Crews who maintain overhead power lines need to see conductors, insulators and tower heads from a few metres away, without climbing and without switching off the line. They need a power line inspection hexacopter: an electric aircraft with six rotors that carries a stabilised camera along the line and round each tower.

Two people bring it in an ordinary vehicle and walk the last stretch. They set it up by hand beside the tower, often on rough ground and sometimes in light rain. The camera must follow the line on either side and look straight down a tower while the aircraft holds its heading. On some days another sensor flies in the camera's place. The crews already own chargers for 22.2 V lithium packs.

| Need | Target or limit |
|---|---|
| Yearly volume | 60 |
| Take-off mass with camera | 8 kg at most |
| Span across the turning blades | 1.75 m at most |
| Packing, by hand and without tools | every piece within 550 x 550 x 450 mm |
| Hover with camera | 0.36 h, at 780 W on average |
| Supply | 22.2 V nominal |
| Full lift | at least twice the take-off weight, with either load |
| Other payload | 1 kg at 2.5 g, on four M3 screws in a 45 mm square |
| Camera pan | at least 130 degrees each way |
| Camera tilt | 25 degrees above level to straight down |
| Camera levelling | 30 degrees of roll each way |
| Camera speed | 75 degrees/s on each axis |
| Camera above the ground, in any pose | at least 40 mm |
| Landing | level touchdown at 1 m/s, nothing left bent |
| Weather | light rain |
| Emergency stop | one outside switch cuts power to every drive, with no software between |

---

**What six rotors must lift**

I take 7.0 kg at take-off, so each rotor hovers at 7.0 x 9.81 / 6 = 11.4 N. Twice the weight needs 23 N, and I size each rotor for 27 N.

Propellers of 470 mm on a 1,100 mm motor diagonal leave about 76 mm between neighbouring tips and span 1,560 mm. The rotors lean 5 degrees inward, which costs 0.4% of lift. The blades then pass about 11 mm above the arm tubes; at 7 degrees only about 3 mm would remain, too little for a blade that flexes.

Hover at 780 W is 130 W a rotor. At 3,700 rpm and an assumed 80% efficiency that is 130 x 0.8 / 387 = 0.27 N m, and full thrust takes 27 / 11.4 times as much, 0.64 N m. The motor gives 0.45 N m rated and 0.65 N m at 23 A, so it drives the propeller directly. Twice the weight takes 0.54 N m; 27 N leaves under 3% on an assumed efficiency, so a thrust test must show it.

**Getting it into a vehicle**

The arms must fold or come off. From a hinge at 231 mm, an arm reaches 355 mm to the pod's rim. Folded down, it would hit the ground, which is 270 mm below. Folded sideways at right angles, the pods would stand about 860 mm across. So the arms plug in.

A spigot slides 42 mm into a socket, and a screwed collar draws its flange home by hand. One pin sets the pod's angle. A thicker pin stands on one side for clockwise arms and on the other for anticlockwise ones, so a wrong arm stops 15 mm out, beyond the collar's thread. Power and signal contacts mate in the same push. An O-ring in the collar is there to keep rain out and stop the collar shaking loose; spray and vibration tests have yet to prove both.

The arm is 28 x 1 mm tube in 6061. Full thrust bends it at 27 N x 316 mm / 553 mm³ = 15 MPa and lifts the motor 0.5 mm. Carbon would save about 170 g over six arms, but aluminium also carries the motor's heat away: the 3 mm motor seat has a tongue bonded into a slot in the tube.

**A light shell that can't carry the arms alone**

At 60 aircraft a year, large shells suit vacuum forming: two ABS skins and a dome, each from one tool. The process asks for draft and even radii, and leaves the skins 2.6 mm thick. ABS alone is too soft at the arm roots. Thrust would turn a root by about 10 N m x 97 mm / (2,200 MPa x 65,000 mm⁴) = 0.007 rad, or 2.5 mm at the motor.

So a 2 mm aluminium spar stands in each root. It forks into the socket and is tabbed into a floor plate below and a hatch ring above. Spars, plate and ring are laser cut, and their tabs and slots locate them for bonding.

**Where the battery goes**

Hover for 0.36 h at 780 W uses 281 Wh. A six-cell 16 Ah pack holds 355 Wh, so this draws 79% of it. The pack is 66 mm high and weighs 1.95 kg. Under the belly there are only 38 mm above the payload plate, so the camera would have to hang lower on longer legs. The pack therefore lies on a deck inside the body. Deck and pack pass through a 184 mm hatch under the dome, which six captive thumb screws hold.

**Legs that give**

Touchdown at 1 m/s brings 3.5 J, 0.88 J a foot. A leg that gives 3 mm would see 2 x 0.88 / 0.003 = 590 N. Two continuous arches, bent from 10 x 2 mm tube, give about 11 mm at 160 N. The stress is 160 N x 173 mm / 85.5 mm³ = 324 MPa. 6061 yields at about 275 MPa and would stay bent; 7075-T6 yields at about 500.

Milled saddles and brackets clamp the arches. Metal spacers pass the load through the skin to the floor plate, so the ABS isn't squeezed.

**Holding the picture still**

Geared servos are small, but 0.3 degrees of backlash moves the picture 50 mm at 10 m. I use three equal direct drives with encoders, 0.15 N m rated and 0.25 N m peak, at 90 degrees/s. With estimated link masses, the needs are:

- Tilt: 0.22 kg, 10 mm off balance, 0.02 N m.
- Roll: 0.34 kg, at most 15 mm off the axis, 0.05 N m.
- Pan, banked at 30 degrees: 0.46 kg, at most 20 mm off the axis, 0.05 N m.

Each drive turns on two MR128 bearings round a hollow shaft, through which the leads pass. The links are bent 3 mm sheet. Four rubber dampers isolate the gimbal from blade passing at 123 Hz (3,700 / 60 x 2). If they let go, two headed pins catch it after 3 mm. The rail plate above has four M3 nuts on the 45 mm square for the other payload.

**Processes for the smaller pieces**

Pod shells are moulded in PC-ABS, which stands more heat than ABS, though the motor seat's temperature is still to be measured; each of the two tools makes 360 a year. Couplings, motor bases and drive parts are turned. Vent cap, pod caps, skid tees and mast clamp are printed in nylon powder and need no tools. Motors' active parts, propellers, controllers, radios, camera and connectors are bought.

**Power and leads**

Six motors at 23 A and the other loads make 142 A, within the 150 A battery plug and the pack's 240 A (15C). The pack's own protection must let all of that pass, so on its own it would let a short in one arm set the leads alight. Each branch therefore has its own 30 A fuse on the power board, above the 23 A that its speed controller allows. A 14 AWG pair and a signal pair run inside each arm. The arming switch works four transistors on the power board by its own lead. The compass stands on a laminate mast, 61 mm above the arm's axis. Whether it and the radios work beside a live line isn't shown, and has to be tried before release.

**Assembly and service**

Floor plate, spars and sockets are bonded into the lower skin, and the upper skin closes over them. Board and deck follow through the hatch, then the landing gear, arms and gimbal, and the propellers last. In service, three screws open a pod cap and reach the speed controller's plugs. The lamp's lead is unplugged before the dome comes off.

**Check against the brief**

| Target | Verdict |
|---|---|
| Mass, 8 kg | Met by estimate: 7.0 kg; to be weighed |
| Span, 1.75 m | Met: 1.56 m |
| Packing | Met: body 462 x 485 x 401 mm; arm 404 x 470 mm with its propeller turned across |
| Hover, 0.36 h at 780 W | To be tested: 0.364 h on paper at 80% discharge, with no reserve for a heavier build; if it falls short, a larger pack is needed |
| 22.2 V | Met: six cells of 3.7 V |
| Full lift, twice the weight | Met on paper, in short bursts above the motors' rated torque: 2.3 with the camera, 2.2 with 1 kg |
| 1 kg payload at 2.5 g | Met: 12.3 N x 32.5 mm / 14.4 mm³ = 28 MPa in the rail plate, which yields at about 275 |
| Pan, tilt, roll | Met: 150 degrees each way; 30 up and 90 down; 40 each way |
| Camera speed | 90 degrees/s by rating; to be tested |
| Camera above the ground | Met: about 55 mm at the worst pose |
| Touchdown at 1 m/s | Met on paper: 324 MPa, or an estimated 380 if the clamps hold stiffly; to be tested |
| Light rain | To be tested |
| Emergency stop | Met in the circuit: the switch turns off the transistors that feed every drive. Open: it sits inside the ring of blades, out of safe reach while they turn, so a better place must be found before release |

I accept the first two of these weak spots; the last needs an answer:

- At 1.4 m/s the arches reach an estimated 410 to 515 MPa, depending on how stiffly the clamps hold them, so stiff clamps would leave them bent, and their limit then lies a little lower.
- The 1 kg payload cuts hover to about 0.34 h.
- Beyond about 70 degrees of pan, a leg crosses the level view, so the need to follow the line on either side is partly missed. Can the crews work with that when the line lies to one side, or should the legs swing up in flight, at the cost of mass and a mechanism?

The legs are drawn fixed, but the landing gear can't be released until you answer. Swinging legs would need their hinges, locks and drive worked out, and the touchdown sums done again.

design.py (build123d, millimetres) builds the pieces and their assembly, and ends with product, the parts list, where each made piece names the folder of its shop programs. Its other words: bodies: what moves as one, the first standing still; joins: how the copies of a body hold; joints: a tree, each at 0 in the pose drawn; cables: drawn only; order: each copy with the way it comes from, and how far; show: about six seconds of the product at work; yearly: how many are made in a year; spec: the ratings, loads, sizes and flows of such a product; drives: what moves each axis; tools: tool points with their payload; balances: it walks, flies, swims or balances. Part 1 of 4:

FILE: design.py
"""Power line inspection hexacopter: six plug-in arms, the battery under the dome, a three-axis camera gimbal. The nose is toward -y."""

import functools
import math

from build123d import *


# Layout
ARMS = 6
ARM_STEP = 360 // ARMS
WHITE_ARMS, RED_ARMS = (0, 1, 2, 3), (4, 5)
ARM_Z = 270
MOTOR_R = 550
POD_LEAN = 5
BLADE_ANGLES = (42, 142, 88, 146, 29, 155)
CLOCKWISE, ANTICLOCKWISE = (0, 2, 4), (1, 3, 5)

# Holes
M2_CLEAR, M25_CLEAR, M3_CLEAR = 2.4, 2.9, 3.4
M25_SINK = 5.7  # head of ISO 10642 M2.5
CLINCH_D = 4.2  # shank of M3 clinch nuts and standoffs
EDGE, LEAD = 0.3, 0.5  # broken edge, lead-in
BOND = 0.04  # play of a bonded round seat
PRESS = 0.02  # a hole for a pin or a plug is this much under size
SEAT_FIT = 0.01  # a bearing's seat is this much under size, M7

SKIN_SHEET, SKIN_WALL, SKIN_SPREAD = 3, 2.6, 0.1  # the sheet, its wall as formed, and that wall's scatter
BODY_R = 126
DECK_LINE, SHOULDER_R, SHOULDER_DROP = 37, 54, 4  # the upper skin's flat top, and the arc that leads to it
BELLY_DEPTH, BILGE_R = 33, 35
ROOT_END, ROOT_TIP_R, ROOT_TAPER, ROOT_START, ROOT_BLEND = 223, 18, 0.09, 85, 14
SEAM_DRAFT = 1  # each half of a root is this much less than a half round, for draft
SKIN_GAP = 0.2  # epoxy between a skin and what is bonded to it
HATCH_R = 92
BELLY_Z = ARM_Z - BELLY_DEPTH
SWITCH_AZIMUTH, SWITCH_SLOPE, SWITCH_HOLE = 90, 35, 7.5
ANTENNAS, SMA_HOLE = [(35, 42), (145, 42), (162, 75)], 6.6  # azimuth and slope of each SMA bulkhead, 1/4-36
LAMP_PORT, LAMP_PORT_HOLE = (159, 58), 6.2  # azimuth and slope of the socket for the dome's lead
GROMMET_Y, GROMMET_HOLE, GROMMET_BORE, GROMMET_D = -64, 12, 9, 16
MAST_LEAD, SLEEVE_HOLE, LEAD_SLEEVE = (124, 5), 3, (3.4, 2, 8)  # the sleeve: outside, bore, length
SEAM_STRAP_R, SEAM_STRAP_T, SEAM_STRAP_H, SEAM_STRAP_ANGLE = 122.3, 2, 12, 26

DOME_SHEET, DOME_WALL, RIM_R = 2, 1.6, 107  # the rim is the land that bears on the gasket
DOME_R, TURRET_R, TURRET_TOP_R, TURRET_H, DOME_H = 106, 55, 49, 72, 76
DOME_NECK_BLEND, DOME_TOP_BLEND, CROWN_R = 10, 13, 20
DOME_SCREW_R, DOME_SCREW_START, SCALLOP_R, SCALLOP_DRAFT = 98, 30, 5, 6
GASKET_T, SPACER_D, SPACER_H = 3, 6, 2  # the spacers leave the foam two thirds of its height and keep the screws captive
THUMB_D, THUMB_H, THUMB_NECK_D, THUMB_NECK_H, THUMB_L, THUMB_THREAD = 10, 4.5, 7, 8, 10, 3  # the dome's thumb screws
RING_R, RING_T = 104, 2
DOME_Z = ARM_Z + DECK_LINE + SKIN_SPREAD + SPACER_H
LAMP_R, LAMP_HOLE, DOME_LEAD_Z = 71, 5.4, 61
VENT_HOLE, VENT_D, VENT_H = 20, 34, 16

# Floor and deck
FLOOR_R, FLOOR_T = 90, 1.5
FLOOR_Z = BELLY_Z + SKIN_WALL
DECK_R, DECK_T, DECK_POST = 90, 2, 18
DECK_POSTS = [(i * 54, j * 62) for i in (1, -1) for j in (1, -1)]
DECK_Z = FLOOR_Z + DECK_POST
DECK_TOP = DECK_Z + DECK_T
BOARD_POST, BOARD_T = 5, 2
BOARD_Z = FLOOR_Z + BOARD_POST
BOARD_TOP = BOARD_Z + BOARD_T
BOARD_X, BOARD_Y, BOARD_SQUARE = (-72, 56), 33, 45  # M3 holes on the standard 45 mm square
BOARD_HOLES = [(i * BOARD_SQUARE / 2, j * BOARD_SQUARE / 2) for i in (1, -1) for j in (1, -1)] + [(-67, 0.5)]
BRANCHES = [(BOARD_X[1], 0, 0), (9.5, BOARD_Y, 90), (-9.5, BOARD_Y, 90), (BOARD_X[0], 18, 180), (-9.5, -BOARD_Y, 270), (9.5, -BOARD_Y, 270)]  # each arm's XT60 socket: x, y, direction
XT60_W, XT60_H, XT60_BODY, XT60_NOSE, XT60_PLUG = 15.6, 8.2, 11, 7, 16
XT60_PITCH, XT60_ROW, XT60_PIN_HOLE, INLET_PIN_HOLE = 7.2, 8.5, 2.7, 5
FUSE, FUSE_GAP = (10, 3.2, 3.2), 1  # one stands behind the plus pin of each branch's socket
INLET, INLET_SIZE, INLET_PITCH, INLET_H, INLET_PLUG_H = (-64, -18), (11, 22), 11, 14, 20
AVIONICS_PORT, PAYLOAD_PORT, SWITCH_PORT = (BOARD_X[1], -22), (37.5, -BOARD_Y), (-36, BOARD_Y)
BATTERY, PAD_T, BATTERY_OUTLET_X = (92, 150, 66), 2, -20
END_STOP_W, END_STOP_H, END_STOP_BEND, END_PAD = 40, 26, 6, (36, 14, PAD_T)
END_STOP_Y = BATTERY[1] / 2 + PAD_T
STRAP_Y, STRAP_W, STRAP_T = 42, 16, 1.2
CONTROLLER, CONTROLLER_X, DAMPING_PAD = (36, 50, 15), 68, (10, 10, 3)
MODEM, MODEM_AT, RECEIVER, RECEIVER_AT, RADIO_PITCH = (24, 40, 11), (-64, 24), (18, 24, 7), (63, 42), 14

# Arm coupling, at distances from the aircraft's centre
TUBE_D, TUBE_WALL = 28, 1
SPIGOT_D, SPIGOT_PLAY, SPIGOT_BORE, SPIGOT_START, SPIGOT_END = 24, 0.05, 21, 189, 260
FLANGE_D, FLANGE_T = 33, 3
SOCKET_START, SOCKET_FACE, SOCKET_D, KEY_BAND_D, KEY_BAND_START, LAND_START = 178, 231, 28, 30, 186, 210
COLLAR_THREAD, COLLAR_PITCH, COLLAR_D, COLLAR_L, COLLAR_LIP, COLLAR_BORE = 36, 1, 40, 14, 4.5, 28.6
CORD, CORD_GROOVE_D, CORD_GROOVE_W = 1.5, 30.4, 2  # O-ring 28 x 1.5, squeezed by a fifth: it keeps the collar from shaking loose, and the rain out
RAMP_L, RAMP_ANGLE, RAMP_BLEND, RAMP_NOSE = 1.3, 20, 1, 0.2  # the O-ring's lead-in on the tube's inner end, to ISO 3601-2; it lies under the collar
# Both pins are in their slots 15 before home; the contacts and the collar's thread follow at 6.5. The thick pin stands on the other side for the other hand of rotor.
KEY_AT, KEY_ANGLE, KEY_L, KEY_SLOT_END, KEY_FLARE, KEY_FLARE_L = 203, 45, 6, 206, 1.2, 2.5
KEY_D, KEY_SLOT, CODE_D, CODE_SLOT = 2, 2.06, 3, 3.4
CLOCK_D, CLOCK_L, CLOCK_HOLE, PLUG_PIN_AT, TUBE_PIN_AT = 2, 4, 2.05, 195, 252  # pins that clock the plug and the tube to the spigot
RIB_T = 3
TUBE_START = SOCKET_FACE + FLANGE_T
CONTACT_D, CONTACT_L, CONTACT_FLAT, PLUG_L, RECEPTACLE_BORE, RECEPTACLE_BACK = 15, 7, 6, 12, 19, 175

SPAR_T, SPAR_SLOT, SPAR_FOOT, SPAR_POST, SPAR_THROAT, SPAR_END, SPAR_CHORD = 2, 2.2, 79, 92, 172, 206, 6
SPAR_TAB, SPAR_FLOOR_TAB, SPAR_RING_TAB = 5, 83.5, 98.5
SPAR_WINDOWS = [(97, 113), (119, 141), (146, 167)]
GROOVE_R, GROOVE_END, KEYWAY_END, SPAR_LUG_R = 13, 208, 188, 11

POD_R, POD_BOTTOM_R, POD_TOP_R, POD_H, POD_WALL, POD_BOTTOM_BLEND, POD_TOP_BLEND = 36, 35.5, 34.5, 50, 2, 7, 7
POD_ARM_Z, POD_MOUTH, POD_HATCH = 21, 54, 52
NECK_L, NECK_END_D, NECK_ROOT_D, NECK_STOP, NECK_BLEND = 64, 31, 36, 31, 3
POD_FLOOR, WEB_T, WEB_TOP, STOP_TOP, RIB_DRAFT, RIB_ROOT = 3.5, 1.3, 26, 11.5, 0.55, 0.5
TUBE_L = MOTOR_R - NECK_STOP - TUBE_START
CAP_D, CAP_T = 56, 2
SEAT_Z, SEAT_T, SEAT_D, TONGUE_END, TONGUE_PLAY, WEB_R = 20, 3, 53, 43, 0.06, 24
POST_R, POST_D, POST_AF, POST_L, POST_STUD, ESC_T, ESC_D = 22, 7, 4.5, 8, 6, 1.6, 50
ESC_Z = SEAT_Z - POST_L - ESC_T
PHASE_R, PHASE_Y, PHASE_PITCH, PHASE_NOTCH = 19.5, 9, 3, 11
PHASE_PLUG, SUPPLY_PLUG, PLUG_NOSE = (13, 12, 6), (13, 14, 6), 5
PHASE_SOCKET, SUPPLY_SOCKET, SOCKET_L = (-8, PHASE_Y), (9, -8), 8  # their mouths, under the speed controller
MOTOR_Z = SEAT_Z + SEAT_T

# Rotor motor, from its mounting face
SHAFT_D, BEARING_D, BEARING_W, BEARING_SHOULDER = 6, 13, 5, 11.5  # 686 bearings
BEARING_SEAT = BEARING_D - SEAT_FIT
SHIM_D, SHIM_T = 8, 0.3
CLIP_GROOVE, CLIP_T, CLIP_D = 5, 0.7, 11  # DIN 6799
BASE_D, BASE_T, BASE_PILOT_D, BASE_PILOT_H, BASE_STEP_D, BASE_TUBE_D, BASE_H = 34, 5, 16, 1.5, 20, 17, 22
MOTOR_BOLTS = 25  # four M3 on the standard 25 mm circle
STATOR_D, STATOR_Z, STATOR_H, COIL_END, SLOTS, TOOTH_W, POLES, AIR_GAP = 42, 8, 12, 1.8, 18, 2, 24, 0.4
BELL_D, RING_BORE, RING_Z = 50, 47, 6.5
BELL_UNDER, BELL_RIM, BELL_RIM_T, HUB_D, HUB_Z, MOTOR_H = 22.6, 24.6, 1.2, 22, 27, 32
VENTS, VENT_INNER_R, VENT_OUTER_R, VENT_SPOKE, VENT_CORNER = 6, 13, 21, 4, 2.2
GRUB_Z, FLAT_W, FLAT_DEPTH = 29.5, 3.4, 0.5
SHAFT_END, PILOT_D, PILOT_L, SHAFT_SEAT_D = -4, 4, 6, SHAFT_D + 0.03  # the seat is pressed into the bell
CLIP_Z = -BASE_PILOT_H - SHIM_T - CLIP_T

# Propeller: a 4 mm pilot and two M3 holes 12 mm apart, the standard hub
PROP_D, PROP_HUB_D, PROP_HUB_H, PROP_BOLTS, PROP_PLATE_T, TIP_RISE = 470, 26, 7, 12, 2, 9
BLADE = [(9, 15, 0, 5.6), (20, 18, 10, 5.2), (40, 30, 21, 4.2), (65, 42, 20, 3.6), (95, 46, 15, 3.2), (135, 42, 11, 2.8), (180, 32, 8, 2.2), (215, 22, 7, 1.6), (229, 14, 6, 1.2), (PROP_D / 2, 6, 6, 0.8)]  # radius, chord, angle, thickness

LEG_D, LEG_WALL, ARCH_Y, ARCH_LEAN, ARCH_FLAT = 10, 2, 48, 4.5, 56
ARCH_BENDS = [(120, 54), (350, 24)]  # radius, angle
SADDLE_WEB, SKID_Z = 2, 8
GEAR_SPACER_D, GEAR_SPACER_H, GEAR_SPACER_HOLE = 6, 3, 6.4  # the saddles bear on the floor plate through these, not on the skin
SADDLE_Z = FLOOR_Z - GEAR_SPACER_H
ARCH_Z = SADDLE_Z - SADDLE_WEB - LEG_D / 2
SKID_D, SKID_WALL, SKID_L = 10, 1, 475
SLEEVE_D, SLEEVE_BORE, SLEEVE_L, SLEEVE_END = 16, 9.7, 55, 5
TEE_D, TEE_L, TEE_SOCKET_D, TEE_H, TEE_FLOOR, TEE_GRIP = 14.5, 22, 13.5, 28, 6.5, 13
CLAMP_X, CLAMP_L, CLAMP_W, CLAMP_PITCH, CLAMP_GAP, CLAMP_T = 48, 16, 25, 17, 0.6, 8.5
RAIL_X, RAIL_Z, RAIL_D, RAIL_WALL, RAIL_L = 65, 209, 12, 1, 140
EYE_R, EYE_T, PINCH_X, PINCH_END, PINCH_H, SLIT = 9, 7, 10, 14, 12, 1.5
GEAR_SCREWS = [(i * CLAMP_X, j * (ARCH_Y + s * CLAMP_PITCH / 2)) for s in (1, -1) for i in (1, -1) for j in (1, -1)]

# Gimbal mount
HANGER_Y, HANGER_DROP, MOUNT_T = 17, 10, 2
RAIL_PLATE_Z = RAIL_Z - HANGER_DROP - MOUNT_T
DAMPER_Y, DAMPER_GAP, DAMPER_NECK, DAMPER_D, LOBE_R = 33, 16, 7, 16, 9
GIMBAL_PLATE_Z = RAIL_PLATE_Z - DAMPER_GAP - MOUNT_T
DAMPERS = [(i * RAIL_X, j * DAMPER_Y) for i in (1, -1) for j in (1, -1)]
HANGERS = [(i, j * HANGER_Y) for i in (1, -1) for j in (1, -1)]
DRIVER, DRIVER_Y, SENDER, SENDER_AT, CASE_PITCH = (36, 26, 10), -36, (44, 38, 14), (-24, 0), 24
RAIL_PLATE_W, PAYLOAD_SQUARE = 60, 45  # another payload is screwed on in place of the gimbal, by four M3 on the standard 45 mm square
DROP_X, DROP_D, DROP_HOLE, DROP_HEAD_D, DROP_HEAD_T, DROP_TRAVEL = 52, 5.5, 9.5, 13, 1.5, 3  # pins that catch the gimbal if a damper lets go
DROP_L = DAMPER_GAP + MOUNT_T + DROP_TRAVEL + DROP_HEAD_T

# Gimbal drive, from its fixed face
DRIVE_D, DRIVE_H, HOUSING_H, WELL_D, WELL_H = 40, 23, 8, 28, 5.5
DRIVE_TUBE_D, DRIVE_STEP_D, DRIVE_TUBE_H = 16, 18, 18
DRIVE_STATOR_D, DRIVE_STATOR_Z, DRIVE_STATOR_H, DRIVE_COIL_END, DRIVE_SLOTS, DRIVE_POLES = 33, 9.8, 7, 1.2, 12, 14
DRIVE_TOOTH_W, DRIVE_RING_BORE = 3, 35.6
SKIRT_Z, SKIRT_BORE, BELL_FLOOR, DRIVE_RING_Z = 8.5, 38, 18.5, 9.5
FIXED_BOLTS, OUTPUT_BOLTS, BOLT_START = 34, 21, 60
DRIVE_PILOT_D, DRIVE_PILOT_H = 12, 1.5
HOLLOW_D, THIN_BEARING_D, THIN_BEARING_W, THIN_SHOULDER = 8, 12, 3.5, 11  # MR128 bearings
CABLE_BORE, CABLE_FLARE, SHAFT_HEAD_D, SHAFT_TAIL, NUT_PITCH, NUT_THREAD_END = 6, 1.2, 9.5, 1, 0.5, 6
JOURNAL = HOLLOW_D - 0.01  # the inner rings slide, so that the nut can preload them
NUT_AF, NUT_Z, NUT_NOSE_Z, MAGNET_D, MAGNET_BORE, MAGNET_T = 11, 1, 5.2, 15, 9.5, 3
NUT_HEX_Z = NUT_Z + MAGNET_T
ENCODER_D, ENCODER_BORE, ENCODER_T, ENCODER_R, STATOR_LEAD_ANGLE = 27, 13.5, 1, 10.3, 48
DRIVE_SOCKET, DRIVE_PLUG_H, DRIVE_NOSE, PLUG_WINDOW = (4.6, 6.4, 4), 7, 3, (5.4, 7.2)  # the lead's plug goes in through a window in the link
SHAFT_GROMMET, GROMMET_LIP = (7, 9, 11), 0.6  # bore, hole, across
CABLE_BUSH_D, CABLE_BUSH_BORE = 12.4, 9.6

# Gimbal links and camera
LINK_T, LINK_BEND, LINK_W, LINK_WINDOW = 3, 4, 24, 9
PAN_DROP, ROLL_BACK, TILT_SIDE = 52, 43, 43
PAN_RANGE, ROLL_RANGE, TILT_RANGE, TILT_POSE = (-150, 150), (-40, 40), (-30, 90), 20
STOP_R, STOP_D, STOP_SLOT, STOP_RIM, OVERTRAVEL = 24, 3, 4, 5, 2
STOP_POST_D, STOP_SHOULDER, STOP_H, STOP_THREAD = 6, DRIVE_H - 1, DRIVE_H + LINK_T - 0.5, 5
CAMERA, CAMERA_BACK, LENS_D, LENS_L, CAMERA_BOLTS = (44, 40, 42), 26, 36, 22, 16
CAMERA_GAP, CAMERA_PORT_X, CAMERA_PLUG, CAMERA_NOSE = 5, -11, (4, 8, 5), 3  # the lead runs between cradle and camera to a plug on its back
CAMERA_Z = GIMBAL_PLATE_Z - DRIVE_H - PAN_DROP
CRADLE_X = -TILT_SIDE + LINK_T + DRIVE_H
CAMERA_X = CRADLE_X + LINK_T + CAMERA_GAP + CAMERA[0] / 2
PAN_REACH = ROLL_BACK + DRIVE_H + LINK_T
CRADLE_REACH = CAMERA[2] / 2 + LINK_T

# Mast and antennas
MAST_X, BAND_W, BAND_T, BAND_LUG, MAST_D, MAST_FOOT, MAST_L, MAST_SEAT = 151, 8, 3.8, 9, 4, 29, 32, 7
LINER_T, LINER_SQUEEZE = 1, 0.2
RECEIVER_HEAD = (36, 24, 12)
WHIPS = [(180, (0.11, 0.24, -1), 0), (125, (-1, 0.62, -0.88), 0), (61, (-1, 0.37, 0), 28)]  # length, direction, sleeve at the tip

UP = (Align.CENTER, Align.CENTER, Align.MIN)
DOWN = (Align.CENTER, Align.CENTER, Align.MAX)
CUT = Mode.SUBTRACT


def sin(a):
    return math.sin(math.radians(a))


def cos(a):
    return math.cos(math.radians(a))


def tan(a):
    return math.tan(math.radians(a))


def polar(r, a):
    return r * cos(a), r * sin(a)


def half_section(*corners):
    """A section to revolve about Z. A corner is (r, z), (r, z, chamfer) or (r, z, 0, fillet)."""
    with BuildSketch(Plane.XZ) as section:
        Polygon(*[c[:2] for c in corners], align=None)
        for r, z, *finish in corners:
            corner = section.vertices().sort_by_distance((r, z, 0))[0]
            if len(finish) == 1:
                chamfer(corner, finish[0])
            elif finish:
                fillet(corner, finish[1])
    return section.sketch


def tube(outer, inner, length):
    with BuildPart() as part:
        with BuildSketch():
            Circle(outer / 2)
            Circle(inner / 2, mode=CUT)
        extrude(amount=length)
    return part.part


# ---------------------------------------------------------------- body

def root_height(x):
    """Half the height of an arm root, x from the centre."""
    return ROOT_TIP_R + (ROOT_END - x) * ROOT_TAPER


def flank(side):
    """The arc of the upper (1) or the lower (-1) skin: its radius, how far its centre lies beyond the seam, and the height at which it ends."""
    return (SHOULDER_R, SHOULDER_DROP, DECK_LINE) if side > 0 else (BILGE_R, BILGE_R - BELLY_DEPTH, BELLY_DEPTH)


@functools.cache
def hull(side, inset):
    """The solid that the upper (1) or the lower (-1) skin covers, with its seam at z = 0."""
    radius, drop, height = flank(side)
    centre, reach = BODY_R - radius, height + drop - inset
    flat = centre + math.sqrt(max((radius - inset) ** 2 - reach ** 2, 0))
    end = ROOT_END + inset
    with BuildPart() as part:
        with BuildSketch(Plane.XZ.rotated((0, 0, ARM_STEP / 2))):
            with BuildLine():
                top, bottom = (flat, side * (reach - drop)), (flat, side * (-reach - drop))
                ThreePointArc(top, (BODY_R - inset, -side * drop), bottom)
                Polyline(bottom, (0, bottom[1]), (0, top[1]), top)
            make_face()
        revolve(axis=Axis.Z)
        with PolarLocations(ROOT_START, ARMS):
            with Locations(Location((0, 0, -side * SEAM_DRAFT), (0, 90, 90))):
                Cone(*(root_height(x) + SEAM_DRAFT - inset for x in (ROOT_START, end)), end - ROOT_START, align=UP)
        fillet(part.edges().filter_by(GeomType.BSPLINE), ROOT_BLEND + inset)
        split(bisect_by=Plane.XY, keep=Keep.TOP if side > 0 else Keep.BOTTOM)
    return part.part


def on_skin(side, azimuth, slope):
    """A plane on the outside of a skin, between two arms, its normal outward and slope degrees off the level."""
    radius, drop, height = flank(side)
    origin = (*polar(BODY_R - radius + radius * cos(slope), azimuth), side * (radius * sin(slope) - drop))
    return Plane(origin, x_dir=(*polar(1, azimuth + 90), 0), z_dir=(*polar(cos(slope), azimuth), side * sin(slope)))


SWITCH_SEAT = on_skin(1, SWITCH_AZIMUTH, SWITCH_SLOPE)
ANTENNA_SEATS = [on_skin(-1, *spot) for spot in ANTENNAS]
LAMP_PORT_SEAT = on_skin(-1, *LAMP_PORT)
DOME_SCREWS = [polar(DOME_SCREW_R, DOME_SCREW_START + k * ARM_STEP) for k in range(ARMS)]
SKIN_CLEAR = 4  # screws pass a formed skin with room to spare


def make_upper_skin():
    with BuildPart() as part:
        add(hull(1, 0))
        add(hull(1, SKIN_WALL), mode=CUT)
        with BuildSketch():
            Circle(HATCH_R)
            with Locations(*DOME_SCREWS):
                Circle(SKIN_CLEAR / 2)
            with Locations(MAST_LEAD):
                Circle(SLEEVE_HOLE / 2)
        extrude(amount=DECK_LINE, mode=CUT)
        with Locations(SWITCH_SEAT):
            Cylinder(SWITCH_HOLE / 2, 4 * SKIN_WALL, mode=CUT)
    return part.part


def make_lower_skin():
    with BuildPart() as part:
        add(hull(-1, 0))
        add(hull(-1, SKIN_WALL), mode=CUT)
        with BuildSketch():
            with Locations(*GEAR_SCREWS):
                Circle(GEAR_SPACER_HOLE / 2)
            with Locations((0, GROMMET_Y)):
                Circle(GROMMET_HOLE / 2)
        extrude(amount=-BELLY_DEPTH, mode=CUT)
        with Locations(*ANTENNA_SEATS):
            Cylinder(SMA_HOLE / 2, 4 * SKIN_WALL, mode=CUT)
        with Locations(LAMP_PORT_SEAT):
            Cylinder(LAMP_PORT_HOLE / 2, 4 * SKIN_WALL, mode=CUT)
    return part.part


def make_seam_strap():
    """Bonded inside the lower skin between two roots, it laps the seam and centres the upper skin. It starts at the origin along +X, and curls toward +Z."""
    with BuildPart() as part:
        with BuildSketch(Plane.YZ):
            Rectangle(SEAM_STRAP_H, SEAM_STRAP_T, align=(Align.CENTER, Align.MIN))
        revolve(axis=Axis((0, 0, SEAM_STRAP_R), (0, -1, 0)), revolution_arc=SEAM_STRAP_ANGLE)
    return part.part


def root_section(x, grow):
    """The outline of an arm root across its axis, grown outward."""
    with BuildSketch() as section:
        for side, mode in ((1, Mode.ADD), (-1, Mode.INTERSECT)):
            with Locations((0, side * SEAM_DRAFT)):
                Circle(root_height(x) + SEAM_DRAFT + grow, mode=mode)
    return section.sketch


def rib_outline():
    """One cheek, beside the spar."""
    with BuildSketch() as outline:
        add(root_section(KEY_BAND_START, -SKIN_WALL - SKIN_SPREAD))
        Circle(SOCKET_D / 2 + 0.1, mode=CUT)
        with Locations((SPAR_SLOT / 2, 0)):
            Rectangle(SOCKET_D, 2 * SOCKET_D, align=(Align.MIN, Align.CENTER), mode=Mode.INTERSECT)
    return outline.sketch


def make_root_rib():
    with BuildPart() as part:
        extrude(rib_outline(), RIB_T)
    return part.part


def root_profile(side, inset):
    """Half the body's section along an arm, inset from the outside; x from the centre."""
    radius, drop, height = flank(side)
    half = (Align.MIN, Align.MIN if side > 0 else Align.MAX)
    with BuildSketch() as profile:
        with Locations((BODY_R - radius, -side * drop)):
            Circle(radius - inset)
        corners = [(SPAR_FOOT, 0), (SPAR_END, 0), (SPAR_END, side * (root_height(SPAR_END) - inset)), (SPAR_FOOT, side * (root_height(SPAR_FOOT) - inset))]
        Polygon(*corners[::side], align=None)
        fillet(profile.vertices().sort_by_distance((BODY_R - ROOT_BLEND, side * root_height(BODY_R), 0))[0], ROOT_BLEND + inset)
        with Locations((SPAR_FOOT, 0)):
            Rectangle(BODY_R - radius - SPAR_FOOT, height - inset, align=half, mode=Mode.ADD if side < 0 else Mode.PRIVATE)
            Rectangle(SPAR_END, height - inset, align=half, mode=Mode.INTERSECT)
    return profile.sketch


def spar_outline():
    inset = SKIN_WALL + SKIN_GAP
    floor, ring = FLOOR_Z + FLOOR_T - ARM_Z, DECK_LINE - SKIN_WALL - RING_T
    with BuildSketch() as outline:
        add([root_profile(side, inset) for side in (1, -1)])
        Polygon((0, floor + 3), (SPAR_FOOT, floor + 3), (SPAR_POST, floor + 13), (SPAR_POST, ring), (RING_R + SKIN_GAP, ring), (RING_R + SKIN_GAP, DECK_LINE), (0, DECK_LINE), align=None, mode=CUT)
        with Locations((FLOOR_R + SKIN_GAP, floor)):
            Rectangle(FLOOR_R, FLOOR_T, align=Align.MAX, mode=CUT)
        for spot, sheet in (((SPAR_FLOOR_TAB, floor), FLOOR_T), ((SPAR_RING_TAB, ring), RING_T)):
            with Locations(spot):
                Rectangle(SPAR_TAB, 2 * (sheet - SKIN_GAP))
        # The fork lies in the socket's grooves and stops on its end; its lug fits the upper groove only.
        lug, gap = KEY_BAND_START - 1, GROOVE_R + 0.1
        Polygon((SPAR_THROAT, -SPAR_LUG_R), (SOCKET_START, -SPAR_LUG_R), (SOCKET_START, -gap), (SPAR_END, -gap), (SPAR_END, gap), (lug, gap), (lug, SPAR_LUG_R), (SPAR_THROAT, SPAR_LUG_R), align=None, mode=CUT)
        fillet([v for v in outline.vertices() if abs(v.X - SPAR_THROAT) < 0.01], 2)
        for start, end in SPAR_WINDOWS:
            with BuildSketch(mode=CUT) as window:
                near, far = (root_height(x) - inset - SPAR_CHORD for x in (start, end))
                Polygon((start, -near), (end, -far), (end, far), (start, near), align=None)
                fillet(window.vertices(), 5)
    return outline.sketch


def make_root_spar():
    with BuildPart() as part:
        extrude(spar_outline(), SPAR_T, dir=(0, 0, 1))
    return part.part


@functools.cache
def dome_body(inset):
    """The solid under the dome's outside, or inset from it, standing on z = 0."""
    with BuildPart() as part:
        with BuildSketch(Plane.XZ):
            add(Plane.XZ.to_local_coords(half_section((-20, -10), (DOME_R + DOME_WALL + 10, -10), (TURRET_R, TURRET_FOOT, 0, DOME_NECK_BLEND), (TURRET_TOP_R, TURRET_H, 0, DOME_TOP_BLEND), (CROWN_R, DOME_H, 0, 40), (-20, DOME_H))))
            if inset:
                offset(amount=-inset)
            with Locations((0, -4)):
                Rectangle(2 * DOME_R, 2 * DOME_H, align=Align.MIN, mode=Mode.INTERSECT)
        revolve(axis=Axis.Z)
        with BuildSketch(Plane.XY.offset(-5)):  # a notch for each screw
            with PolarLocations(DOME_SCREW_R + 15, ARMS, DOME_SCREW_START):
                SlotCenterToCenter(30, 2 * (SCALLOP_R + inset - (5 + DOME_WALL - inset) * tan(SCALLOP_DRAFT)))
        extrude(amount=40, taper=-SCALLOP_DRAFT, mode=CUT)
        if not inset:
            fillet([edge for edge in part.edges() if edge.geom_type not in (GeomType.LINE, GeomType.CIRCLE)], DOME_SHEET)
        split(bisect_by=Plane.XY)
        if not inset:
            Cylinder(RIM_R + DOME_SHEET, DOME_WALL, align=UP)
    return part.part


LAMP_SEAT = Plane((*polar(LAMP_R, SWITCH_AZIMUTH), DOME_WALL + DOME_R - LAMP_R), x_dir=(1, 0, 0), z_dir=(*polar(1, SWITCH_AZIMUTH), 1))


TURRET_FOOT = DOME_WALL + DOME_R - TURRET_R
TURRET_LEAN = (TURRET_R - TURRET_TOP_R) / (TURRET_H - TURRET_FOOT)
DOME_LEAD_SEAT = Plane((TURRET_LEAN * (DOME_LEAD_Z - TURRET_FOOT) - TURRET_R, 0, DOME_LEAD_Z), x_dir=(0, 1, 0), z_dir=(-1, 0, TURRET_LEAN))


def make_dome():
    with BuildPart() as part:
        add(dome_body(0))
        add(dome_body(DOME_WALL), mode=CUT)
        with BuildSketch():
            Circle(RIM_R + 5)
            Circle(RIM_R, mode=CUT)
            Circle(VENT_HOLE / 2)
            with Locations(*DOME_SCREWS):
                Circle(SKIN_CLEAR / 2)
        extrude(amount=DOME_H, mode=CUT)
        with Locations(LAMP_SEAT):
            Cylinder(LAMP_HOLE / 2, 4 * DOME_WALL, mode=CUT)
        with Locations(DOME_LEAD_SEAT):
            Cylinder(SLEEVE_HOLE / 2, 4 * DOME_WALL, mode=CUT)
    return part.part


def make_vent_cap():
    """A rain hat that lets the battery bay and the barometer breathe."""
    stem, wall = VENT_HOLE / 2 - 0.2, 1.6
    with BuildPart() as part:
        revolve(half_section((stem - wall, -4), (stem, -4, LEAD), (stem, 0), (stem + 3, 0), (stem + 3, wall), (stem, wall), (stem, VENT_H - 2), (VENT_D / 2 - wall, VENT_H - 2, 0, 2.5), (VENT_D / 2 - wall, 6), (VENT_D / 2, 6),
                             (VENT_D / 2, VENT_H, 0, 4), (0, VENT_H), (0, VENT_H - 2), (stem - wall, VENT_H - 2)), Axis.Z)
        with Locations((0, 0, VENT_H - 5.5)), PolarLocations(stem - wall / 2, 6):
            Cylinder(2.2, 2 * wall, rotation=(0, 90, 0), mode=CUT)
    return part.part


def hatch_outline(outer, hole):
    with BuildSketch() as outline:
        Circle(outer)
        Circle(HATCH_R, mode=CUT)
        with Locations(*DOME_SCREWS):
            Circle(hole / 2, mode=CUT)
    return outline.sketch


def ring_outline():
    with BuildSketch() as outline:
        add(hatch_outline(RING_R, CLINCH_D))
        with PolarLocations(SPAR_RING_TAB, ARMS):
            Rectangle(SPAR_TAB + 0.2, SPAR_SLOT, mode=CUT)
    return outline.sketch


def make_hatch_ring():
    with BuildPart() as part:
        extrude(ring_outline(), RING_T)
    return part.part


def make_dome_gasket():
    with BuildPart() as part:
        extrude(hatch_outline(RIM_R, SPACER_D + 0.2), GASKET_T)
    return part.part


def floor_outline():
    with BuildSketch() as outline:
        Circle(FLOOR_R)
        RectangleRounded(34, 56, 8, mode=CUT)
        with Locations((44, 0), (-44, 0)):
            RectangleRounded(30, 44, 10, mode=CUT)
        with Locations((0, 56)):
            RectangleRounded(70, 30, 8, mode=CUT)
        with Locations((0, -58)):
            RectangleRounded(64, 34, 8, mode=CUT)
        with Locations(*GEAR_SCREWS, *DECK_POSTS, *BOARD_HOLES):
            Circle(CLINCH_D / 2, mode=CUT)
        with PolarLocations(SPAR_FLOOR_TAB, ARMS):
            Rectangle(SPAR_TAB + 0.2, SPAR_SLOT, mode=CUT)
    return outline.sketch


def make_floor_plate():
    with BuildPart() as part:
        extrude(floor_outline(), FLOOR_T)
    return part.part


RADIO_SCREWS = [(x, y + j * RADIO_PITCH / 2) for x, y in (MODEM_AT, RECEIVER_AT) for j in (1, -1)]


def deck_outline():
    with BuildSketch() as outline:
        Circle(DECK_R)
        Rectangle(2 * DECK_R + 1, 2 * (END_STOP_Y - END_STOP_BEND), mode=Mode.INTERSECT)
        with GridLocations(28, 46, 3, 3):
            RectangleRounded(20, 36, 6, mode=CUT)
        with GridLocations(BATTERY[0] + STRAP_T, 2 * STRAP_Y, 2, 2):
            RectangleRounded(3, STRAP_W + 2, 1, mode=CUT)
        with Locations(INLET):
            RectangleRounded(INLET_SIZE[0] + 4, INLET_SIZE[1] + 4, 3, mode=CUT)
        with Locations(*DECK_POSTS):
            Circle(M3_CLEAR / 2, mode=CUT)
        with Locations(*RADIO_SCREWS):
            Circle(M25_CLEAR / 2, mode=CUT)
    return outline.sketch


def end_stop_outline():
    """The upright part of an end stop, from the top of its bend along +Y."""
    with BuildSketch() as outline:
        Rectangle(END_STOP_W, END_STOP_H - END_STOP_BEND - DECK_T, align=(Align.CENTER, Align.MIN))
        fillet(outline.vertices().group_by(Axis.Y)[-1], 4)
    return outline.sketch


def make_deck():
    """Its ends are bent up, and hold the battery fore and aft."""
    outer = END_STOP_BEND + DECK_T
    with BuildPart() as stop:
        with BuildSketch(Plane.YZ):
            with Locations((END_STOP_Y - END_STOP_BEND, outer)):
                Circle(outer)
                Circle(END_STOP_BEND, mode=CUT)
                Rectangle(outer, outer, align=(Align.MIN, Align.MAX), mode=Mode.INTERSECT)
        extrude(amount=END_STOP_W / 2, both=True)
        extrude(Pos(0, END_STOP_Y, outer) * Plane.XZ.location * end_stop_outline(), DECK_T, dir=(0, 1, 0))
    with BuildPart() as part:
        extrude(deck_outline(), DECK_T)
        with PolarLocations(0, 2):
            add(stop.part)
    return part.part


def pad_outline():
    with BuildSketch() as outline:
        RectangleRounded(BATTERY[0] - 6, BATTERY[1] - 10, 6)
    return outline.sketch


def make_battery_pad():
    with BuildPart() as part:
        extrude(pad_outline(), PAD_T)
    return part.part


def power_board_outline():
    with BuildSketch() as outline:
        with Locations((sum(BOARD_X) / 2, 0)):
            RectangleRounded(BOARD_X[1] - BOARD_X[0], 2 * BOARD_Y, 3)
        with Locations(*BOARD_HOLES):
            Circle(1.6, mode=CUT)
    return outline.sketch


INLET_PINS = [(INLET[0], INLET[1] + side * INLET_PITCH / 2) for side in (-1, 1)]  # plus, minus
BRANCH_PINS = [[(x - XT60_ROW * cos(a) + side * XT60_PITCH / 2 * sin(a), y - XT60_ROW * sin(a) - side * XT60_PITCH / 2 * cos(a)) for side in (1, -1)] for x, y, a in BRANCHES]  # minus, plus


def make_power_board():
    with BuildPart() as part:
        extrude(power_board_outline(), BOARD_T)
        with Locations(*INLET_PINS):
            Hole(INLET_PIN_HOLE / 2)
        with Locations(*[pin for pins in BRANCH_PINS for pin in pins]):
            Hole(XT60_PIN_HOLE / 2)
    return part.part


def band(grow, half):
    return [Plane.YZ.offset(x) * root_section(MAST_X + x, grow) for x in (-half, half)]


def make_mast_clamp():
    """A band round the left arm root, about its axis X, with the mast's foot on top and a pinch screw beneath."""
    low = root_height(MAST_X) + BAND_T
    with BuildPart() as part:
        loft(band(BAND_T, BAND_W / 2))
        Cylinder(BAND_W / 2 - 0.2, MAST_FOOT + MAST_SEAT, align=UP)
        with Locations((0, 0, -low + 1)):
            Box(BAND_W - 0.6, BAND_LUG, 8, align=DOWN)
        loft(band(LINER_T - LINER_SQUEEZE, BAND_W), mode=CUT)
        Box(BAND_W + 1, SLIT, 2 * low, align=DOWN, mode=CUT)
        with Locations((0, 0, MAST_FOOT)):
            Cylinder(MAST_D / 2 + 0.1, MAST_SEAT, align=UP, mode=CUT)
        with Locations((0, 0, -low - 3.5)):
            Cylinder(M2_CLEAR / 2, BAND_LUG, rotation=(90, 0, 0), mode=CUT)
    return part.part


def make_mast():
    with BuildPart() as part:
        Cylinder(MAST_D / 2, MAST_L, align=UP)
    return part.part


# ---------------------------------------------------------------- arms; coupling pieces lie along Z, measured from the aircraft's centre

THREAD_START = ROOT_END + 2.5
LAND = [root_height(x) - SKIN_WALL - SKIN_GAP for x in (LAND_START, ROOT_END)]  # radii of the cone that is bonded into a root


def radial(z, angle):
    """A plane on the arm's axis whose normal points outward, angle degrees from the top, and whose X runs along the arm."""
    return Plane((0, 0, z), x_dir=(0, 0, 1), z_dir=(*polar(-1, angle), 0))


def code_angle(hand):
    return KEY_ANGLE + 90 * hand


SOCKET_PINS = [(KEY_ANGLE, KEY_D), (code_angle(1), CODE_D), (code_angle(-1), CODE_D)]


def make_arm_socket():
    bore, neck = SPIGOT_D / 2, RECEPTACLE_BORE / 2
    with BuildPart() as part:
        revolve(half_section((neck, SOCKET_START, EDGE), (SOCKET_D / 2, SOCKET_START, EDGE), (SOCKET_D / 2, KEY_BAND_START), (KEY_BAND_D / 2, KEY_BAND_START), (KEY_BAND_D / 2, LAND_START), (LAND[0], LAND_START),
                             (LAND[1], ROOT_END), (LAND[1], THREAD_START), (COLLAR_THREAD / 2, THREAD_START), (COLLAR_THREAD / 2, SOCKET_FACE, 0.7), (bore, SOCKET_FACE, LEAD), (bore, KEY_BAND_START), (neck, KEY_BAND_START, EDGE)), Axis.Z)
        for angle, floor, end in ((0, GROOVE_R, GROOVE_END), (180, GROOVE_R, GROOVE_END), (0, neck - LEAD, KEYWAY_END)):  # two grooves for the spar, and the receptacle's keyway
            with BuildSketch(radial(SOCKET_START, angle).offset(floor)):
                SlotOverall(2 * (end - SOCKET_START), SPAR_SLOT)
            extrude(amount=KEY_BAND_D, mode=CUT)
        for angle, d in SOCKET_PINS:
            with Locations(radial(KEY_AT, angle)):
                Cylinder((d - PRESS) / 2, KEY_BAND_D, align=UP, mode=CUT)
    return part.part


def key_slot(width):
    """From the spigot's end along +X, with a flared mouth."""
    half, end = width / 2, KEY_SLOT_END - SPIGOT_START
    with BuildSketch() as slot:
        SlotOverall(2 * end, width)
        Polygon((-end, -half - KEY_FLARE), (0, -half - KEY_FLARE), (KEY_FLARE_L, -half), (KEY_FLARE_L, half), (0, half + KEY_FLARE), (-end, half + KEY_FLARE), align=None)
    return slot.sketch


CLOCK_ANGLE = 180 - KEY_ANGLE  # the arm's underside, seen from the spigot's key slot


def arm_spigot(hand):
    fit, sleeve, bore = (SPIGOT_D - SPIGOT_PLAY) / 2, TUBE_D / 2 - TUBE_WALL - 0.1, SPIGOT_BORE / 2
    with BuildPart() as part:
        revolve(half_section((bore, SPIGOT_START, EDGE), (fit, SPIGOT_START, LEAD), (fit, SOCKET_FACE), (FLANGE_D / 2, SOCKET_FACE, EDGE), (FLANGE_D / 2, TUBE_START, EDGE), (sleeve, TUBE_START),
                             (sleeve, SPIGOT_END, LEAD), (bore, SPIGOT_END, LEAD)), Axis.Z)
        for angle, width in ((0, KEY_SLOT), (90 * hand, CODE_SLOT)):
            extrude(radial(SPIGOT_START, angle) * key_slot(width), SPIGOT_D, dir=radial(0, angle).z_dir, mode=CUT)
        with Locations(radial(PLUG_PIN_AT, CLOCK_ANGLE), radial(TUBE_PIN_AT, CLOCK_ANGLE)):
            Cylinder((CLOCK_D - PRESS) / 2, SPIGOT_D, align=UP, mode=CUT)
    return part.part


def make_arm_spigot_cw():
    return arm_spigot(-1)


def make_arm_spigot_ccw():
    return arm_spigot(1)


COLLAR_END = TUBE_START + COLLAR_LIP
COLLAR_START = COLLAR_END - COLLAR_L
CORD_AT = TUBE_START + COLLAR_LIP / 2


def make_arm_collar():
    thread, relief = COLLAR_THREAD / 2, COLLAR_THREAD / 2 + 0.2
    with BuildPart() as part:
        revolve(half_section((thread, COLLAR_START, EDGE), (COLLAR_D / 2, COLLAR_START, LEAD), (COLLAR_D / 2, COLLAR_END, 1.2), (COLLAR_BORE / 2, COLLAR_END, EDGE), (COLLAR_BORE / 2, TUBE_START), (relief, TUBE_START),
                             (relief, SOCKET_FACE + 0.5), (thread, SOCKET_FACE + 0.5)), Axis.Z)
        with Locations((0, 0, CORD_AT)):
            Cylinder(CORD_GROOVE_D / 2, CORD_GROOVE_W, mode=CUT)
    return part.part


POD_ON_TUBE = Pos(0, 0, MOTOR_R - TUBE_START) * Rot(0, -90 - POD_LEAN, 0) * Pos(0, 0, -POD_ARM_Z)
RAMP_END_R = TUBE_D / 2 - RAMP_L * tan(RAMP_ANGLE)


def make_arm_tube():
    """The pin at one end and the slot for the motor seat's tongue at the other set the rotor's axis."""
    r, bore = TUBE_D / 2, TUBE_D / 2 - TUBE_WALL
    with BuildPart() as part:
        revolve(half_section((bore, 0), (RAMP_END_R, 0, 0, RAMP_NOSE), (r, RAMP_L, 0, RAMP_BLEND), (r, TUBE_L), (bore, TUBE_L)), Axis.Z)
        with Locations(radial(TUBE_PIN_AT - TUBE_START, 180)):
            Cylinder(CLOCK_HOLE / 2, TUBE_D, align=UP, mode=CUT)
        with Locations(POD_ON_TUBE * Pos(0, 0, SEAT_Z + SEAT_T / 2)):
            Box(2 * TONGUE_END + TONGUE_PLAY, 2 * TUBE_D, SEAT_T + TONGUE_PLAY, mode=CUT)
    return part.part


NECK = Plane((0, 0, POD_ARM_Z), x_dir=(-sin(POD_LEAN), 0, -cos(POD_LEAN)), z_dir=(-cos(POD_LEAN), 0, sin(POD_LEAN)))  # its normal runs along the arm, inward
POD_SEAM = POD_ARM_Z + NECK_STOP * tan(POD_LEAN)
POSTS = [polar(POST_R, a) for a in (0, 120, 240)]


def pod_barrel(inset, bottom):
    return half_section((0, bottom), (POD_BOTTOM_R - inset, bottom, 0, POD_BOTTOM_BLEND - inset), (POD_R - inset, POD_SEAM), (POD_TOP_R - inset, POD_H - inset, 0, POD_TOP_BLEND - inset), (0, POD_H - inset))


def pod_body():
    """The pod as one solid: the barrel, and the neck that flares into it."""
    with BuildPart() as part:
        revolve(pod_barrel(0, 0), Axis.Z)
        with BuildSketch(NECK.location * Plane.XZ.location):
            with BuildLine():
                flare = ThreePointArc((NECK_END_D / 2, NECK_L), (NECK_END_D / 2 + (NECK_ROOT_D - NECK_END_D) / 7, (NECK_L + NECK_STOP) / 2), (NECK_ROOT_D / 2, NECK_STOP - 3))
                Polyline(flare @ 1, (0, NECK_STOP - 3), (0, NECK_L), flare @ 0)
            make_face()
        revolve(axis=Axis(NECK.origin, NECK.z_dir))
        fillet(part.edges().filter_by(GeomType.BSPLINE), NECK_BLEND)
    return part.part


def beyond_seam(side, reach=120):
    """The room above (1) or below (-1) the seam, which is level round the barrel and follows the arm's axis along the neck."""
    with BuildPart() as part:
        with BuildSketch(Plane.XZ):
            Polygon((reach, POD_SEAM), (-NECK_STOP, POD_SEAM), (-reach, POD_ARM_Z + reach * tan(POD_LEAN)), (-reach, side * reach), (reach, side * reach), align=None)
        extrude(amount=reach, both=True)
    return part.part


def tube_seat(start):
    """The neck's bore with its lead-in, from start along the arm."""
    r = TUBE_D / 2 + 0.1
    with BuildPart() as part:
        revolve(NECK.location * half_section((0, start), (r, start), (r, NECK_L - LEAD), (r + LEAD, NECK_L), (0, NECK_L)), Axis(NECK.origin, NECK.z_dir))
    return part.part


def pod_hatch():
    """The cap's recess, and the way through it for the speed controller."""
    top = ESC_Z + ESC_T + 1
    return half_section((0, 0), (CAP_D / 2 + 0.3, 0), (CAP_D / 2 + 0.2, CAP_T, 0, RIB_ROOT), (POD_HATCH / 2, CAP_T), (POD_HATCH / 2 - 0.3, top), (0, top))


def make_pod_top():
    with BuildPart() as part:
        add(pod_body())
        revolve(pod_barrel(POD_WALL, POD_FLOOR), Axis.Z, mode=CUT)
        Cylinder(POD_MOUTH / 2, POD_H, align=UP, mode=CUT)
        add(tube_seat(NECK_STOP - POD_WALL), mode=CUT)
        add(beyond_seam(-1), mode=CUT)
    return part.part


def pod_ribs():
    """Four webs that centre the motor seat and the top shell, and the tube's stop."""
    with BuildPart() as ribs:
        with BuildSketch(Plane.XY.offset(CAP_T)):
            with PolarLocations(WEB_R, 4, 45):
                Rectangle(POD_R - WEB_R, WEB_T, align=(Align.MIN, Align.CENTER))
        extrude(amount=WEB_TOP - CAP_T, taper=RIB_DRAFT)
        with BuildSketch(Plane.XY.offset(CAP_T)):
            with Locations((2.5 - NECK_STOP, 0)):
                Rectangle(8, WEB_T, align=(Align.MAX, Align.CENTER))
        extrude(amount=STOP_TOP - CAP_T, taper=RIB_DRAFT)
    return ribs.part

def make_pod_bottom():
    ribs, rim, wall = pod_ribs(), SEAT_D / 2 + 0.15, POD_R - POD_WALL
    with BuildPart() as room:
        inside = revolve(pod_barrel(POD_WALL, POD_FLOOR), Axis.Z).shell()
        split(bisect_by=Plane.XY.offset(POD_SEAM), keep=Keep.BOTTOM)
        add(ribs, mode=CUT)
        fillet([edge for edge in room.edges() if edge.center().Z < POD_SEAM - 0.1 and max(inside.distance_to(edge @ 0.5), ribs.distance_to(edge @ 0.5)) < 0.001], RIB_ROOT)
    with BuildPart() as tips:
        add(ribs)
        revolve(half_section((0, POD_SEAM), (wall - 0.1, POD_SEAM), (wall - 0.6, WEB_TOP), (0, WEB_TOP)), Axis.Z, mode=Mode.INTERSECT)
    with BuildPart() as part:
        add(pod_body())
        add(beyond_seam(1), mode=CUT)
        add(room.part, mode=CUT)
        add(tips.part)
        revolve(half_section((0, SEAT_Z), (rim, SEAT_Z), (rim + 0.8, WEB_TOP), (0, WEB_TOP)), Axis.Z, mode=CUT)
        revolve(pod_hatch(), Axis.Z, mode=CUT)
        add(tube_seat(NECK_STOP), mode=CUT)
        with BuildSketch(Plane.XY.offset(SEAT_Z - SKIN_GAP)):  # room for the seat's tongue
            with Locations((-NECK_STOP + POD_WALL, 0)):
                RectangleRounded(TONGUE_END + 1 - NECK_STOP + POD_WALL, TUBE_D + 0.5, RIB_ROOT, align=(Align.MAX, Align.CENTER))
        extrude(amount=WEB_TOP - SEAT_Z, taper=-1, mode=CUT)
    return part.part


def make_pod_cap():
    with BuildPart() as part:
        Cylinder(CAP_D / 2, CAP_T, align=UP)
        chamfer(part.edges().filter_by(GeomType.CIRCLE), EDGE)
        with Locations(*POSTS):
            Cylinder(POST_D / 2, ESC_Z - POST_L, align=UP)
        with BuildSketch():  # cooling air comes in, and rain goes out
            with PolarLocations(12, 12):
                SlotOverall(12, 2.8)
            with PolarLocations(0, len(POSTS)):
                SlotArc(CenterArc((0, 0), POST_R + 0.5, 22, 76, mode=Mode.PRIVATE), 4.5)
        extrude(amount=CAP_T, mode=CUT)
        with Locations(Plane.XY.reverse()), Locations(*POSTS):
            CounterSinkHole(M25_CLEAR / 2, M25_SINK / 2, ESC_Z, 90)
    return part.part


MOTOR_SCREWS = [polar(MOTOR_BOLTS / 2, 45 + 90 * k) for k in range(4)]


def seat_outline():
    """The tongue is bonded into the tube's slot, and takes the motor's thrust and heat to the arm."""
    with BuildSketch() as outline:
        Circle(SEAT_D / 2)
        Rectangle(TONGUE_END, TUBE_D, align=(Align.MAX, Align.CENTER))
        with BuildSketch(mode=CUT) as notch:  # for the motor's leads; their plug passes outside the rim
            with Locations((0, PHASE_Y)):
                Rectangle(SEAT_D, PHASE_NOTCH, align=(Align.MIN, Align.CENTER))
            Circle(BASE_D / 2, mode=CUT)
            fillet(notch.vertices(), 1)
        with Locations(*MOTOR_SCREWS):
            Circle(M3_CLEAR / 2, mode=CUT)
        with Locations((0, PHASE_R + 1), (0, -PHASE_R - 1)):  # air
            SlotOverall(12, 5, mode=CUT)
    return outline.sketch


def make_motor_seat():
    with BuildPart() as part:
        extrude(seat_outline(), SEAT_T)
        Hole(BASE_PILOT_D / 2)
        with Locations(*POSTS):
            Hole(2.5 / 2)
    return part.part


def make_motor_base():
    seat, shoulder, pilot, stem = BEARING_SEAT / 2, BEARING_SHOULDER / 2, (BASE_PILOT_D - BOND) / 2, (BASE_TUBE_D - BOND) / 2
    low, high = BEARING_W - BASE_PILOT_H, BASE_H - BEARING_W
    with BuildPart() as part:
        revolve(half_section((seat, -BASE_PILOT_H, EDGE), (pilot, -BASE_PILOT_H, EDGE), (pilot, 0), (BASE_D / 2, 0, EDGE), (BASE_D / 2, BASE_T, LEAD), (BASE_STEP_D / 2, BASE_T), (BASE_STEP_D / 2, STATOR_Z), (stem, STATOR_Z),
                             (stem, BASE_H, LEAD), (seat, BASE_H, EDGE), (seat, high), (shoulder, high), (shoulder, low), (seat, low)), Axis.Z)
        with Locations(*MOTOR_SCREWS):
            Hole(3 / 2)
    return part.part


def bell_vent():
    """One of the windows between the bell's spokes, about +X."""
    with BuildSketch() as window:
        Circle(VENT_OUTER_R)
        Circle(VENT_INNER_R, mode=CUT)
        half = 180 / VENTS
        apex = VENT_SPOKE / 2 / sin(half)
        Polygon((apex, 0), (apex + 40 * cos(half), -40 * sin(half)), (apex + 40 * cos(half), 40 * sin(half)), align=None, mode=Mode.INTERSECT)
        fillet(window.vertices(), VENT_CORNER)
    return window.sketch


PROP_SCREWS = [(PROP_BOLTS / 2, 0), (-PROP_BOLTS / 2, 0)]


def make_motor_bell():
    spigot = (RING_BORE - BOND) / 2
    with BuildPart() as part:
        revolve(half_section((SHAFT_D / 2, BASE_H), (SHIM_D / 2, BASE_H), (SHIM_D / 2, BELL_UNDER), (spigot, BELL_UNDER, EDGE), (spigot, BELL_RIM), (BELL_D / 2, BELL_RIM), (BELL_D / 2, BELL_RIM + BELL_RIM_T),
                             (HUB_D / 2, HUB_Z), (HUB_D / 2, MOTOR_H, EDGE), (SHAFT_D / 2, MOTOR_H, EDGE)), Axis.Z)
        with BuildSketch():
            with PolarLocations(0, VENTS):
                add(bell_vent())
            with Locations(*PROP_SCREWS):
                Circle(3 / 2)
        extrude(amount=MOTOR_H, mode=CUT)
        with Locations(Location((0, 0, GRUB_Z), (-90, 0, 0))):
            Cylinder(3 / 2, HUB_D / 2, align=UP, mode=CUT)
    return part.part


def make_motor_shaft():
    r, seat, pilot, groove = SHAFT_D / 2, SHAFT_SEAT_D / 2, (PILOT_D - BOND) / 2, (CLIP_Z - 0.05, CLIP_Z + CLIP_T)
    with BuildPart() as part:
        revolve(half_section((0, SHAFT_END), (r, SHAFT_END, EDGE), (r, groove[0]), (CLIP_GROOVE / 2, groove[0]), (CLIP_GROOVE / 2, groove[1]), (r, groove[1]), (r, BASE_H), (seat, BASE_H), (seat, MOTOR_H, EDGE), (pilot, MOTOR_H),
                             (pilot, MOTOR_H + PILOT_L, LEAD), (0, MOTOR_H + PILOT_L)), Axis.Z)
        with Locations((0, r, GRUB_Z)):
            Box(SHAFT_D, 2 * FLAT_DEPTH, FLAT_W, mode=CUT)
    return part.part


def prop_plate_outline():
    with BuildSketch() as outline:
        Circle(HUB_D / 2)
        Circle(PILOT_D / 2, mode=CUT)
        with Locations(*PROP_SCREWS):
            Circle(M3_CLEAR / 2, mode=CUT)
    return outline.sketch


def make_prop_plate():
    with BuildPart() as part:
        extrude(prop_plate_outline(), PROP_PLATE_T)
    return part.part


# ---------------------------------------------------------------- landing gear

FOOT_ANGLE = sum(angle for radius, angle in ARCH_BENDS)


def arch_knee():
    """Where the bends of an arch end: how far out, and how far down in its own plane."""
    out, down, heading = ARCH_FLAT, 0, 0
    for radius, angle in ARCH_BENDS:
        out, down, heading = out + radius * (sin(heading + angle) - sin(heading)), down + radius * (cos(heading) - cos(heading + angle)), heading + angle
    return out, down


SHIN_L = ((ARCH_Z - SKID_Z) / cos(ARCH_LEAN) - arch_knee()[1]) / sin(FOOT_ANGLE)
SKID_X = arch_knee()[0] + SHIN_L * cos(FOOT_ANGLE)
FOOT_Y = ARCH_Y + (ARCH_Z - SKID_Z) * tan(ARCH_LEAN)
TEE_LEAN = math.degrees(math.asin(sin(FOOT_ANGLE) * sin(ARCH_LEAN)))
TEE_SWING = math.degrees(math.atan2(cos(FOOT_ANGLE), sin(FOOT_ANGLE) * cos(ARCH_LEAN)))


def make_leg_arch():
    with BuildPart() as part:
        with BuildLine(Plane.XZ):
            run = Line((0, 0), (ARCH_FLAT, 0))
            for radius, angle in ARCH_BENDS:
                run = JernArc(run @ 1, run % 1, radius, -angle)
            Line(run @ 1, run @ 1 + (run % 1) * (SHIN_L - TEE_FLOOR))
        with BuildSketch(Plane.YZ):
            Circle(LEG_D / 2)
            Circle(LEG_D / 2 - LEG_WALL, mode=CUT)
        sweep()
        mirror(about=Plane.YZ)
    return part.part


def make_skid():
    with BuildPart() as part:
        with BuildSketch(Plane.XZ):
            Circle(SKID_D / 2)
            Circle(SKID_D / 2 - SKID_WALL, mode=CUT)
        extrude(amount=SKID_L / 2, both=True)
        with Locations((0, FOOT_Y, 0), (0, -FOOT_Y, 0)):
            Cylinder(M2_CLEAR / 2, SKID_D, rotation=(0, 90, 0), mode=CUT)
    return part.part


def make_skid_tee():
    """The skid lies along Y; the leg rises from it, leaning toward -Y."""
    leg = Plane.XY.rotated((TEE_LEAN, 0, 0))
    with BuildPart() as part:
        Cylinder(TEE_D / 2, TEE_L, rotation=(90, 0, 0))
        chamfer(part.edges().filter_by(GeomType.CIRCLE), 1)
        with Locations(leg):
            Cylinder(TEE_SOCKET_D / 2, TEE_H, align=UP)
        with Locations(leg.offset(TEE_FLOOR)):
            Cylinder(LEG_D / 2 + 0.1, TEE_H, align=UP, mode=CUT)
        Cylinder(SKID_D / 2 + 0.1, TEE_L, rotation=(90, 0, 0), mode=CUT)
        with Locations(leg.offset(TEE_H - LEAD)):
            Cone(LEG_D / 2, LEG_D / 2 + 2 * LEAD, 2 * LEAD, align=UP, mode=CUT)
        Cylinder(M2_CLEAR / 2, TEE_D, rotation=(0, 90, 0), mode=CUT)
        with Locations(Plane.YZ.offset(TEE_GRIP / 2), Plane.YZ.reverse().offset(TEE_GRIP / 2)):
            Cylinder(2.8, 2, align=UP, mode=CUT)  # seats for the screw's head and the nut
    return part.part


def make_rail():
    return tube(RAIL_D, RAIL_D - 2 * RAIL_WALL, RAIL_L)


def make_arch_saddle():
    """The arch lies along X through the origin."""
    with BuildPart() as part:
        with BuildSketch(Plane.XY.offset(CLAMP_GAP / 2)):
            RectangleRounded(CLAMP_L, CLAMP_W, 2)
            with GridLocations(0, CLAMP_PITCH, 1, 2):
                Circle(M3_CLEAR / 2, mode=CUT)
        extrude(amount=SADDLE_Z - ARCH_Z - CLAMP_GAP / 2)
        Cylinder(LEG_D / 2, CLAMP_L, rotation=(0, 90, 0), mode=CUT)
    return part.part


BRACKET_X, BRACKET_H = CLAMP_X - RAIL_X, ARCH_Z - RAIL_Z  # the arch, seen from the rail


def bracket_outline():
    left, right, under, top = BRACKET_X - CLAMP_L / 2, BRACKET_X + CLAMP_L / 2, BRACKET_H - CLAMP_T, BRACKET_H - CLAMP_GAP / 2
    with BuildSketch() as outline:
        Circle(EYE_R)
        Polygon((left, top), (left, under), polar(EYE_R, 225), (0, 0), polar(EYE_R, 60), (right, under + 3), (right, top), align=None)
        with Locations((PINCH_END / 2, 0)):
            RectangleRounded(PINCH_END, PINCH_H, 1.5)
        corners = outline.vertices()
        fillet([corners.sort_by_distance(p)[0] for p in ((6.7, 6), (6.7, -6), (right, under + 3))], 3.2)
    return outline.sketch


def make_gear_bracket():
    """The rail lies along Y through the origin; +X is outboard."""
    with BuildPart() as part:
        extrude(Plane.XZ * bracket_outline(), EYE_T / 2, both=True)
        with Locations((BRACKET_X, 0, BRACKET_H - CLAMP_T)):
            Box(CLAMP_L, CLAMP_W, CLAMP_T - CLAMP_GAP / 2, align=UP)
        with Locations((BRACKET_X, 0, BRACKET_H)):
            Cylinder(LEG_D / 2, 2 * CLAMP_L, rotation=(0, 90, 0), mode=CUT)
            with GridLocations(0, CLAMP_PITCH, 1, 2):
                Hole(M3_CLEAR / 2)
        Cylinder(RAIL_D / 2, EYE_T, rotation=(90, 0, 0), mode=CUT)
        with Locations((PINCH_X, 0, 0)):
            Box(PINCH_END, EYE_T, SLIT, mode=CUT)
            Cylinder(3 / 2, PINCH_H, align=UP, mode=CUT)
            Cylinder(M3_CLEAR / 2, PINCH_H, align=DOWN, mode=CUT)
    return part.part


def hanger_outline():
    with BuildSketch() as outline:
        Circle(EYE_R)
        Polygon((-EYE_R, 0), (-EYE_R, -HANGER_DROP), (PINCH_END, -HANGER_DROP), (PINCH_END, PINCH_H / 2), (0, PINCH_H / 2), (0, 0), align=None)
        corners = outline.vertices()
        fillet(corners.sort_by_distance((6.7, 6))[0], 3.2)
        fillet([v for v in outline.vertices() if v.X > PINCH_END - 0.1 or v.Y < 0.1 - HANGER_DROP], 1.5)
    return outline.sketch
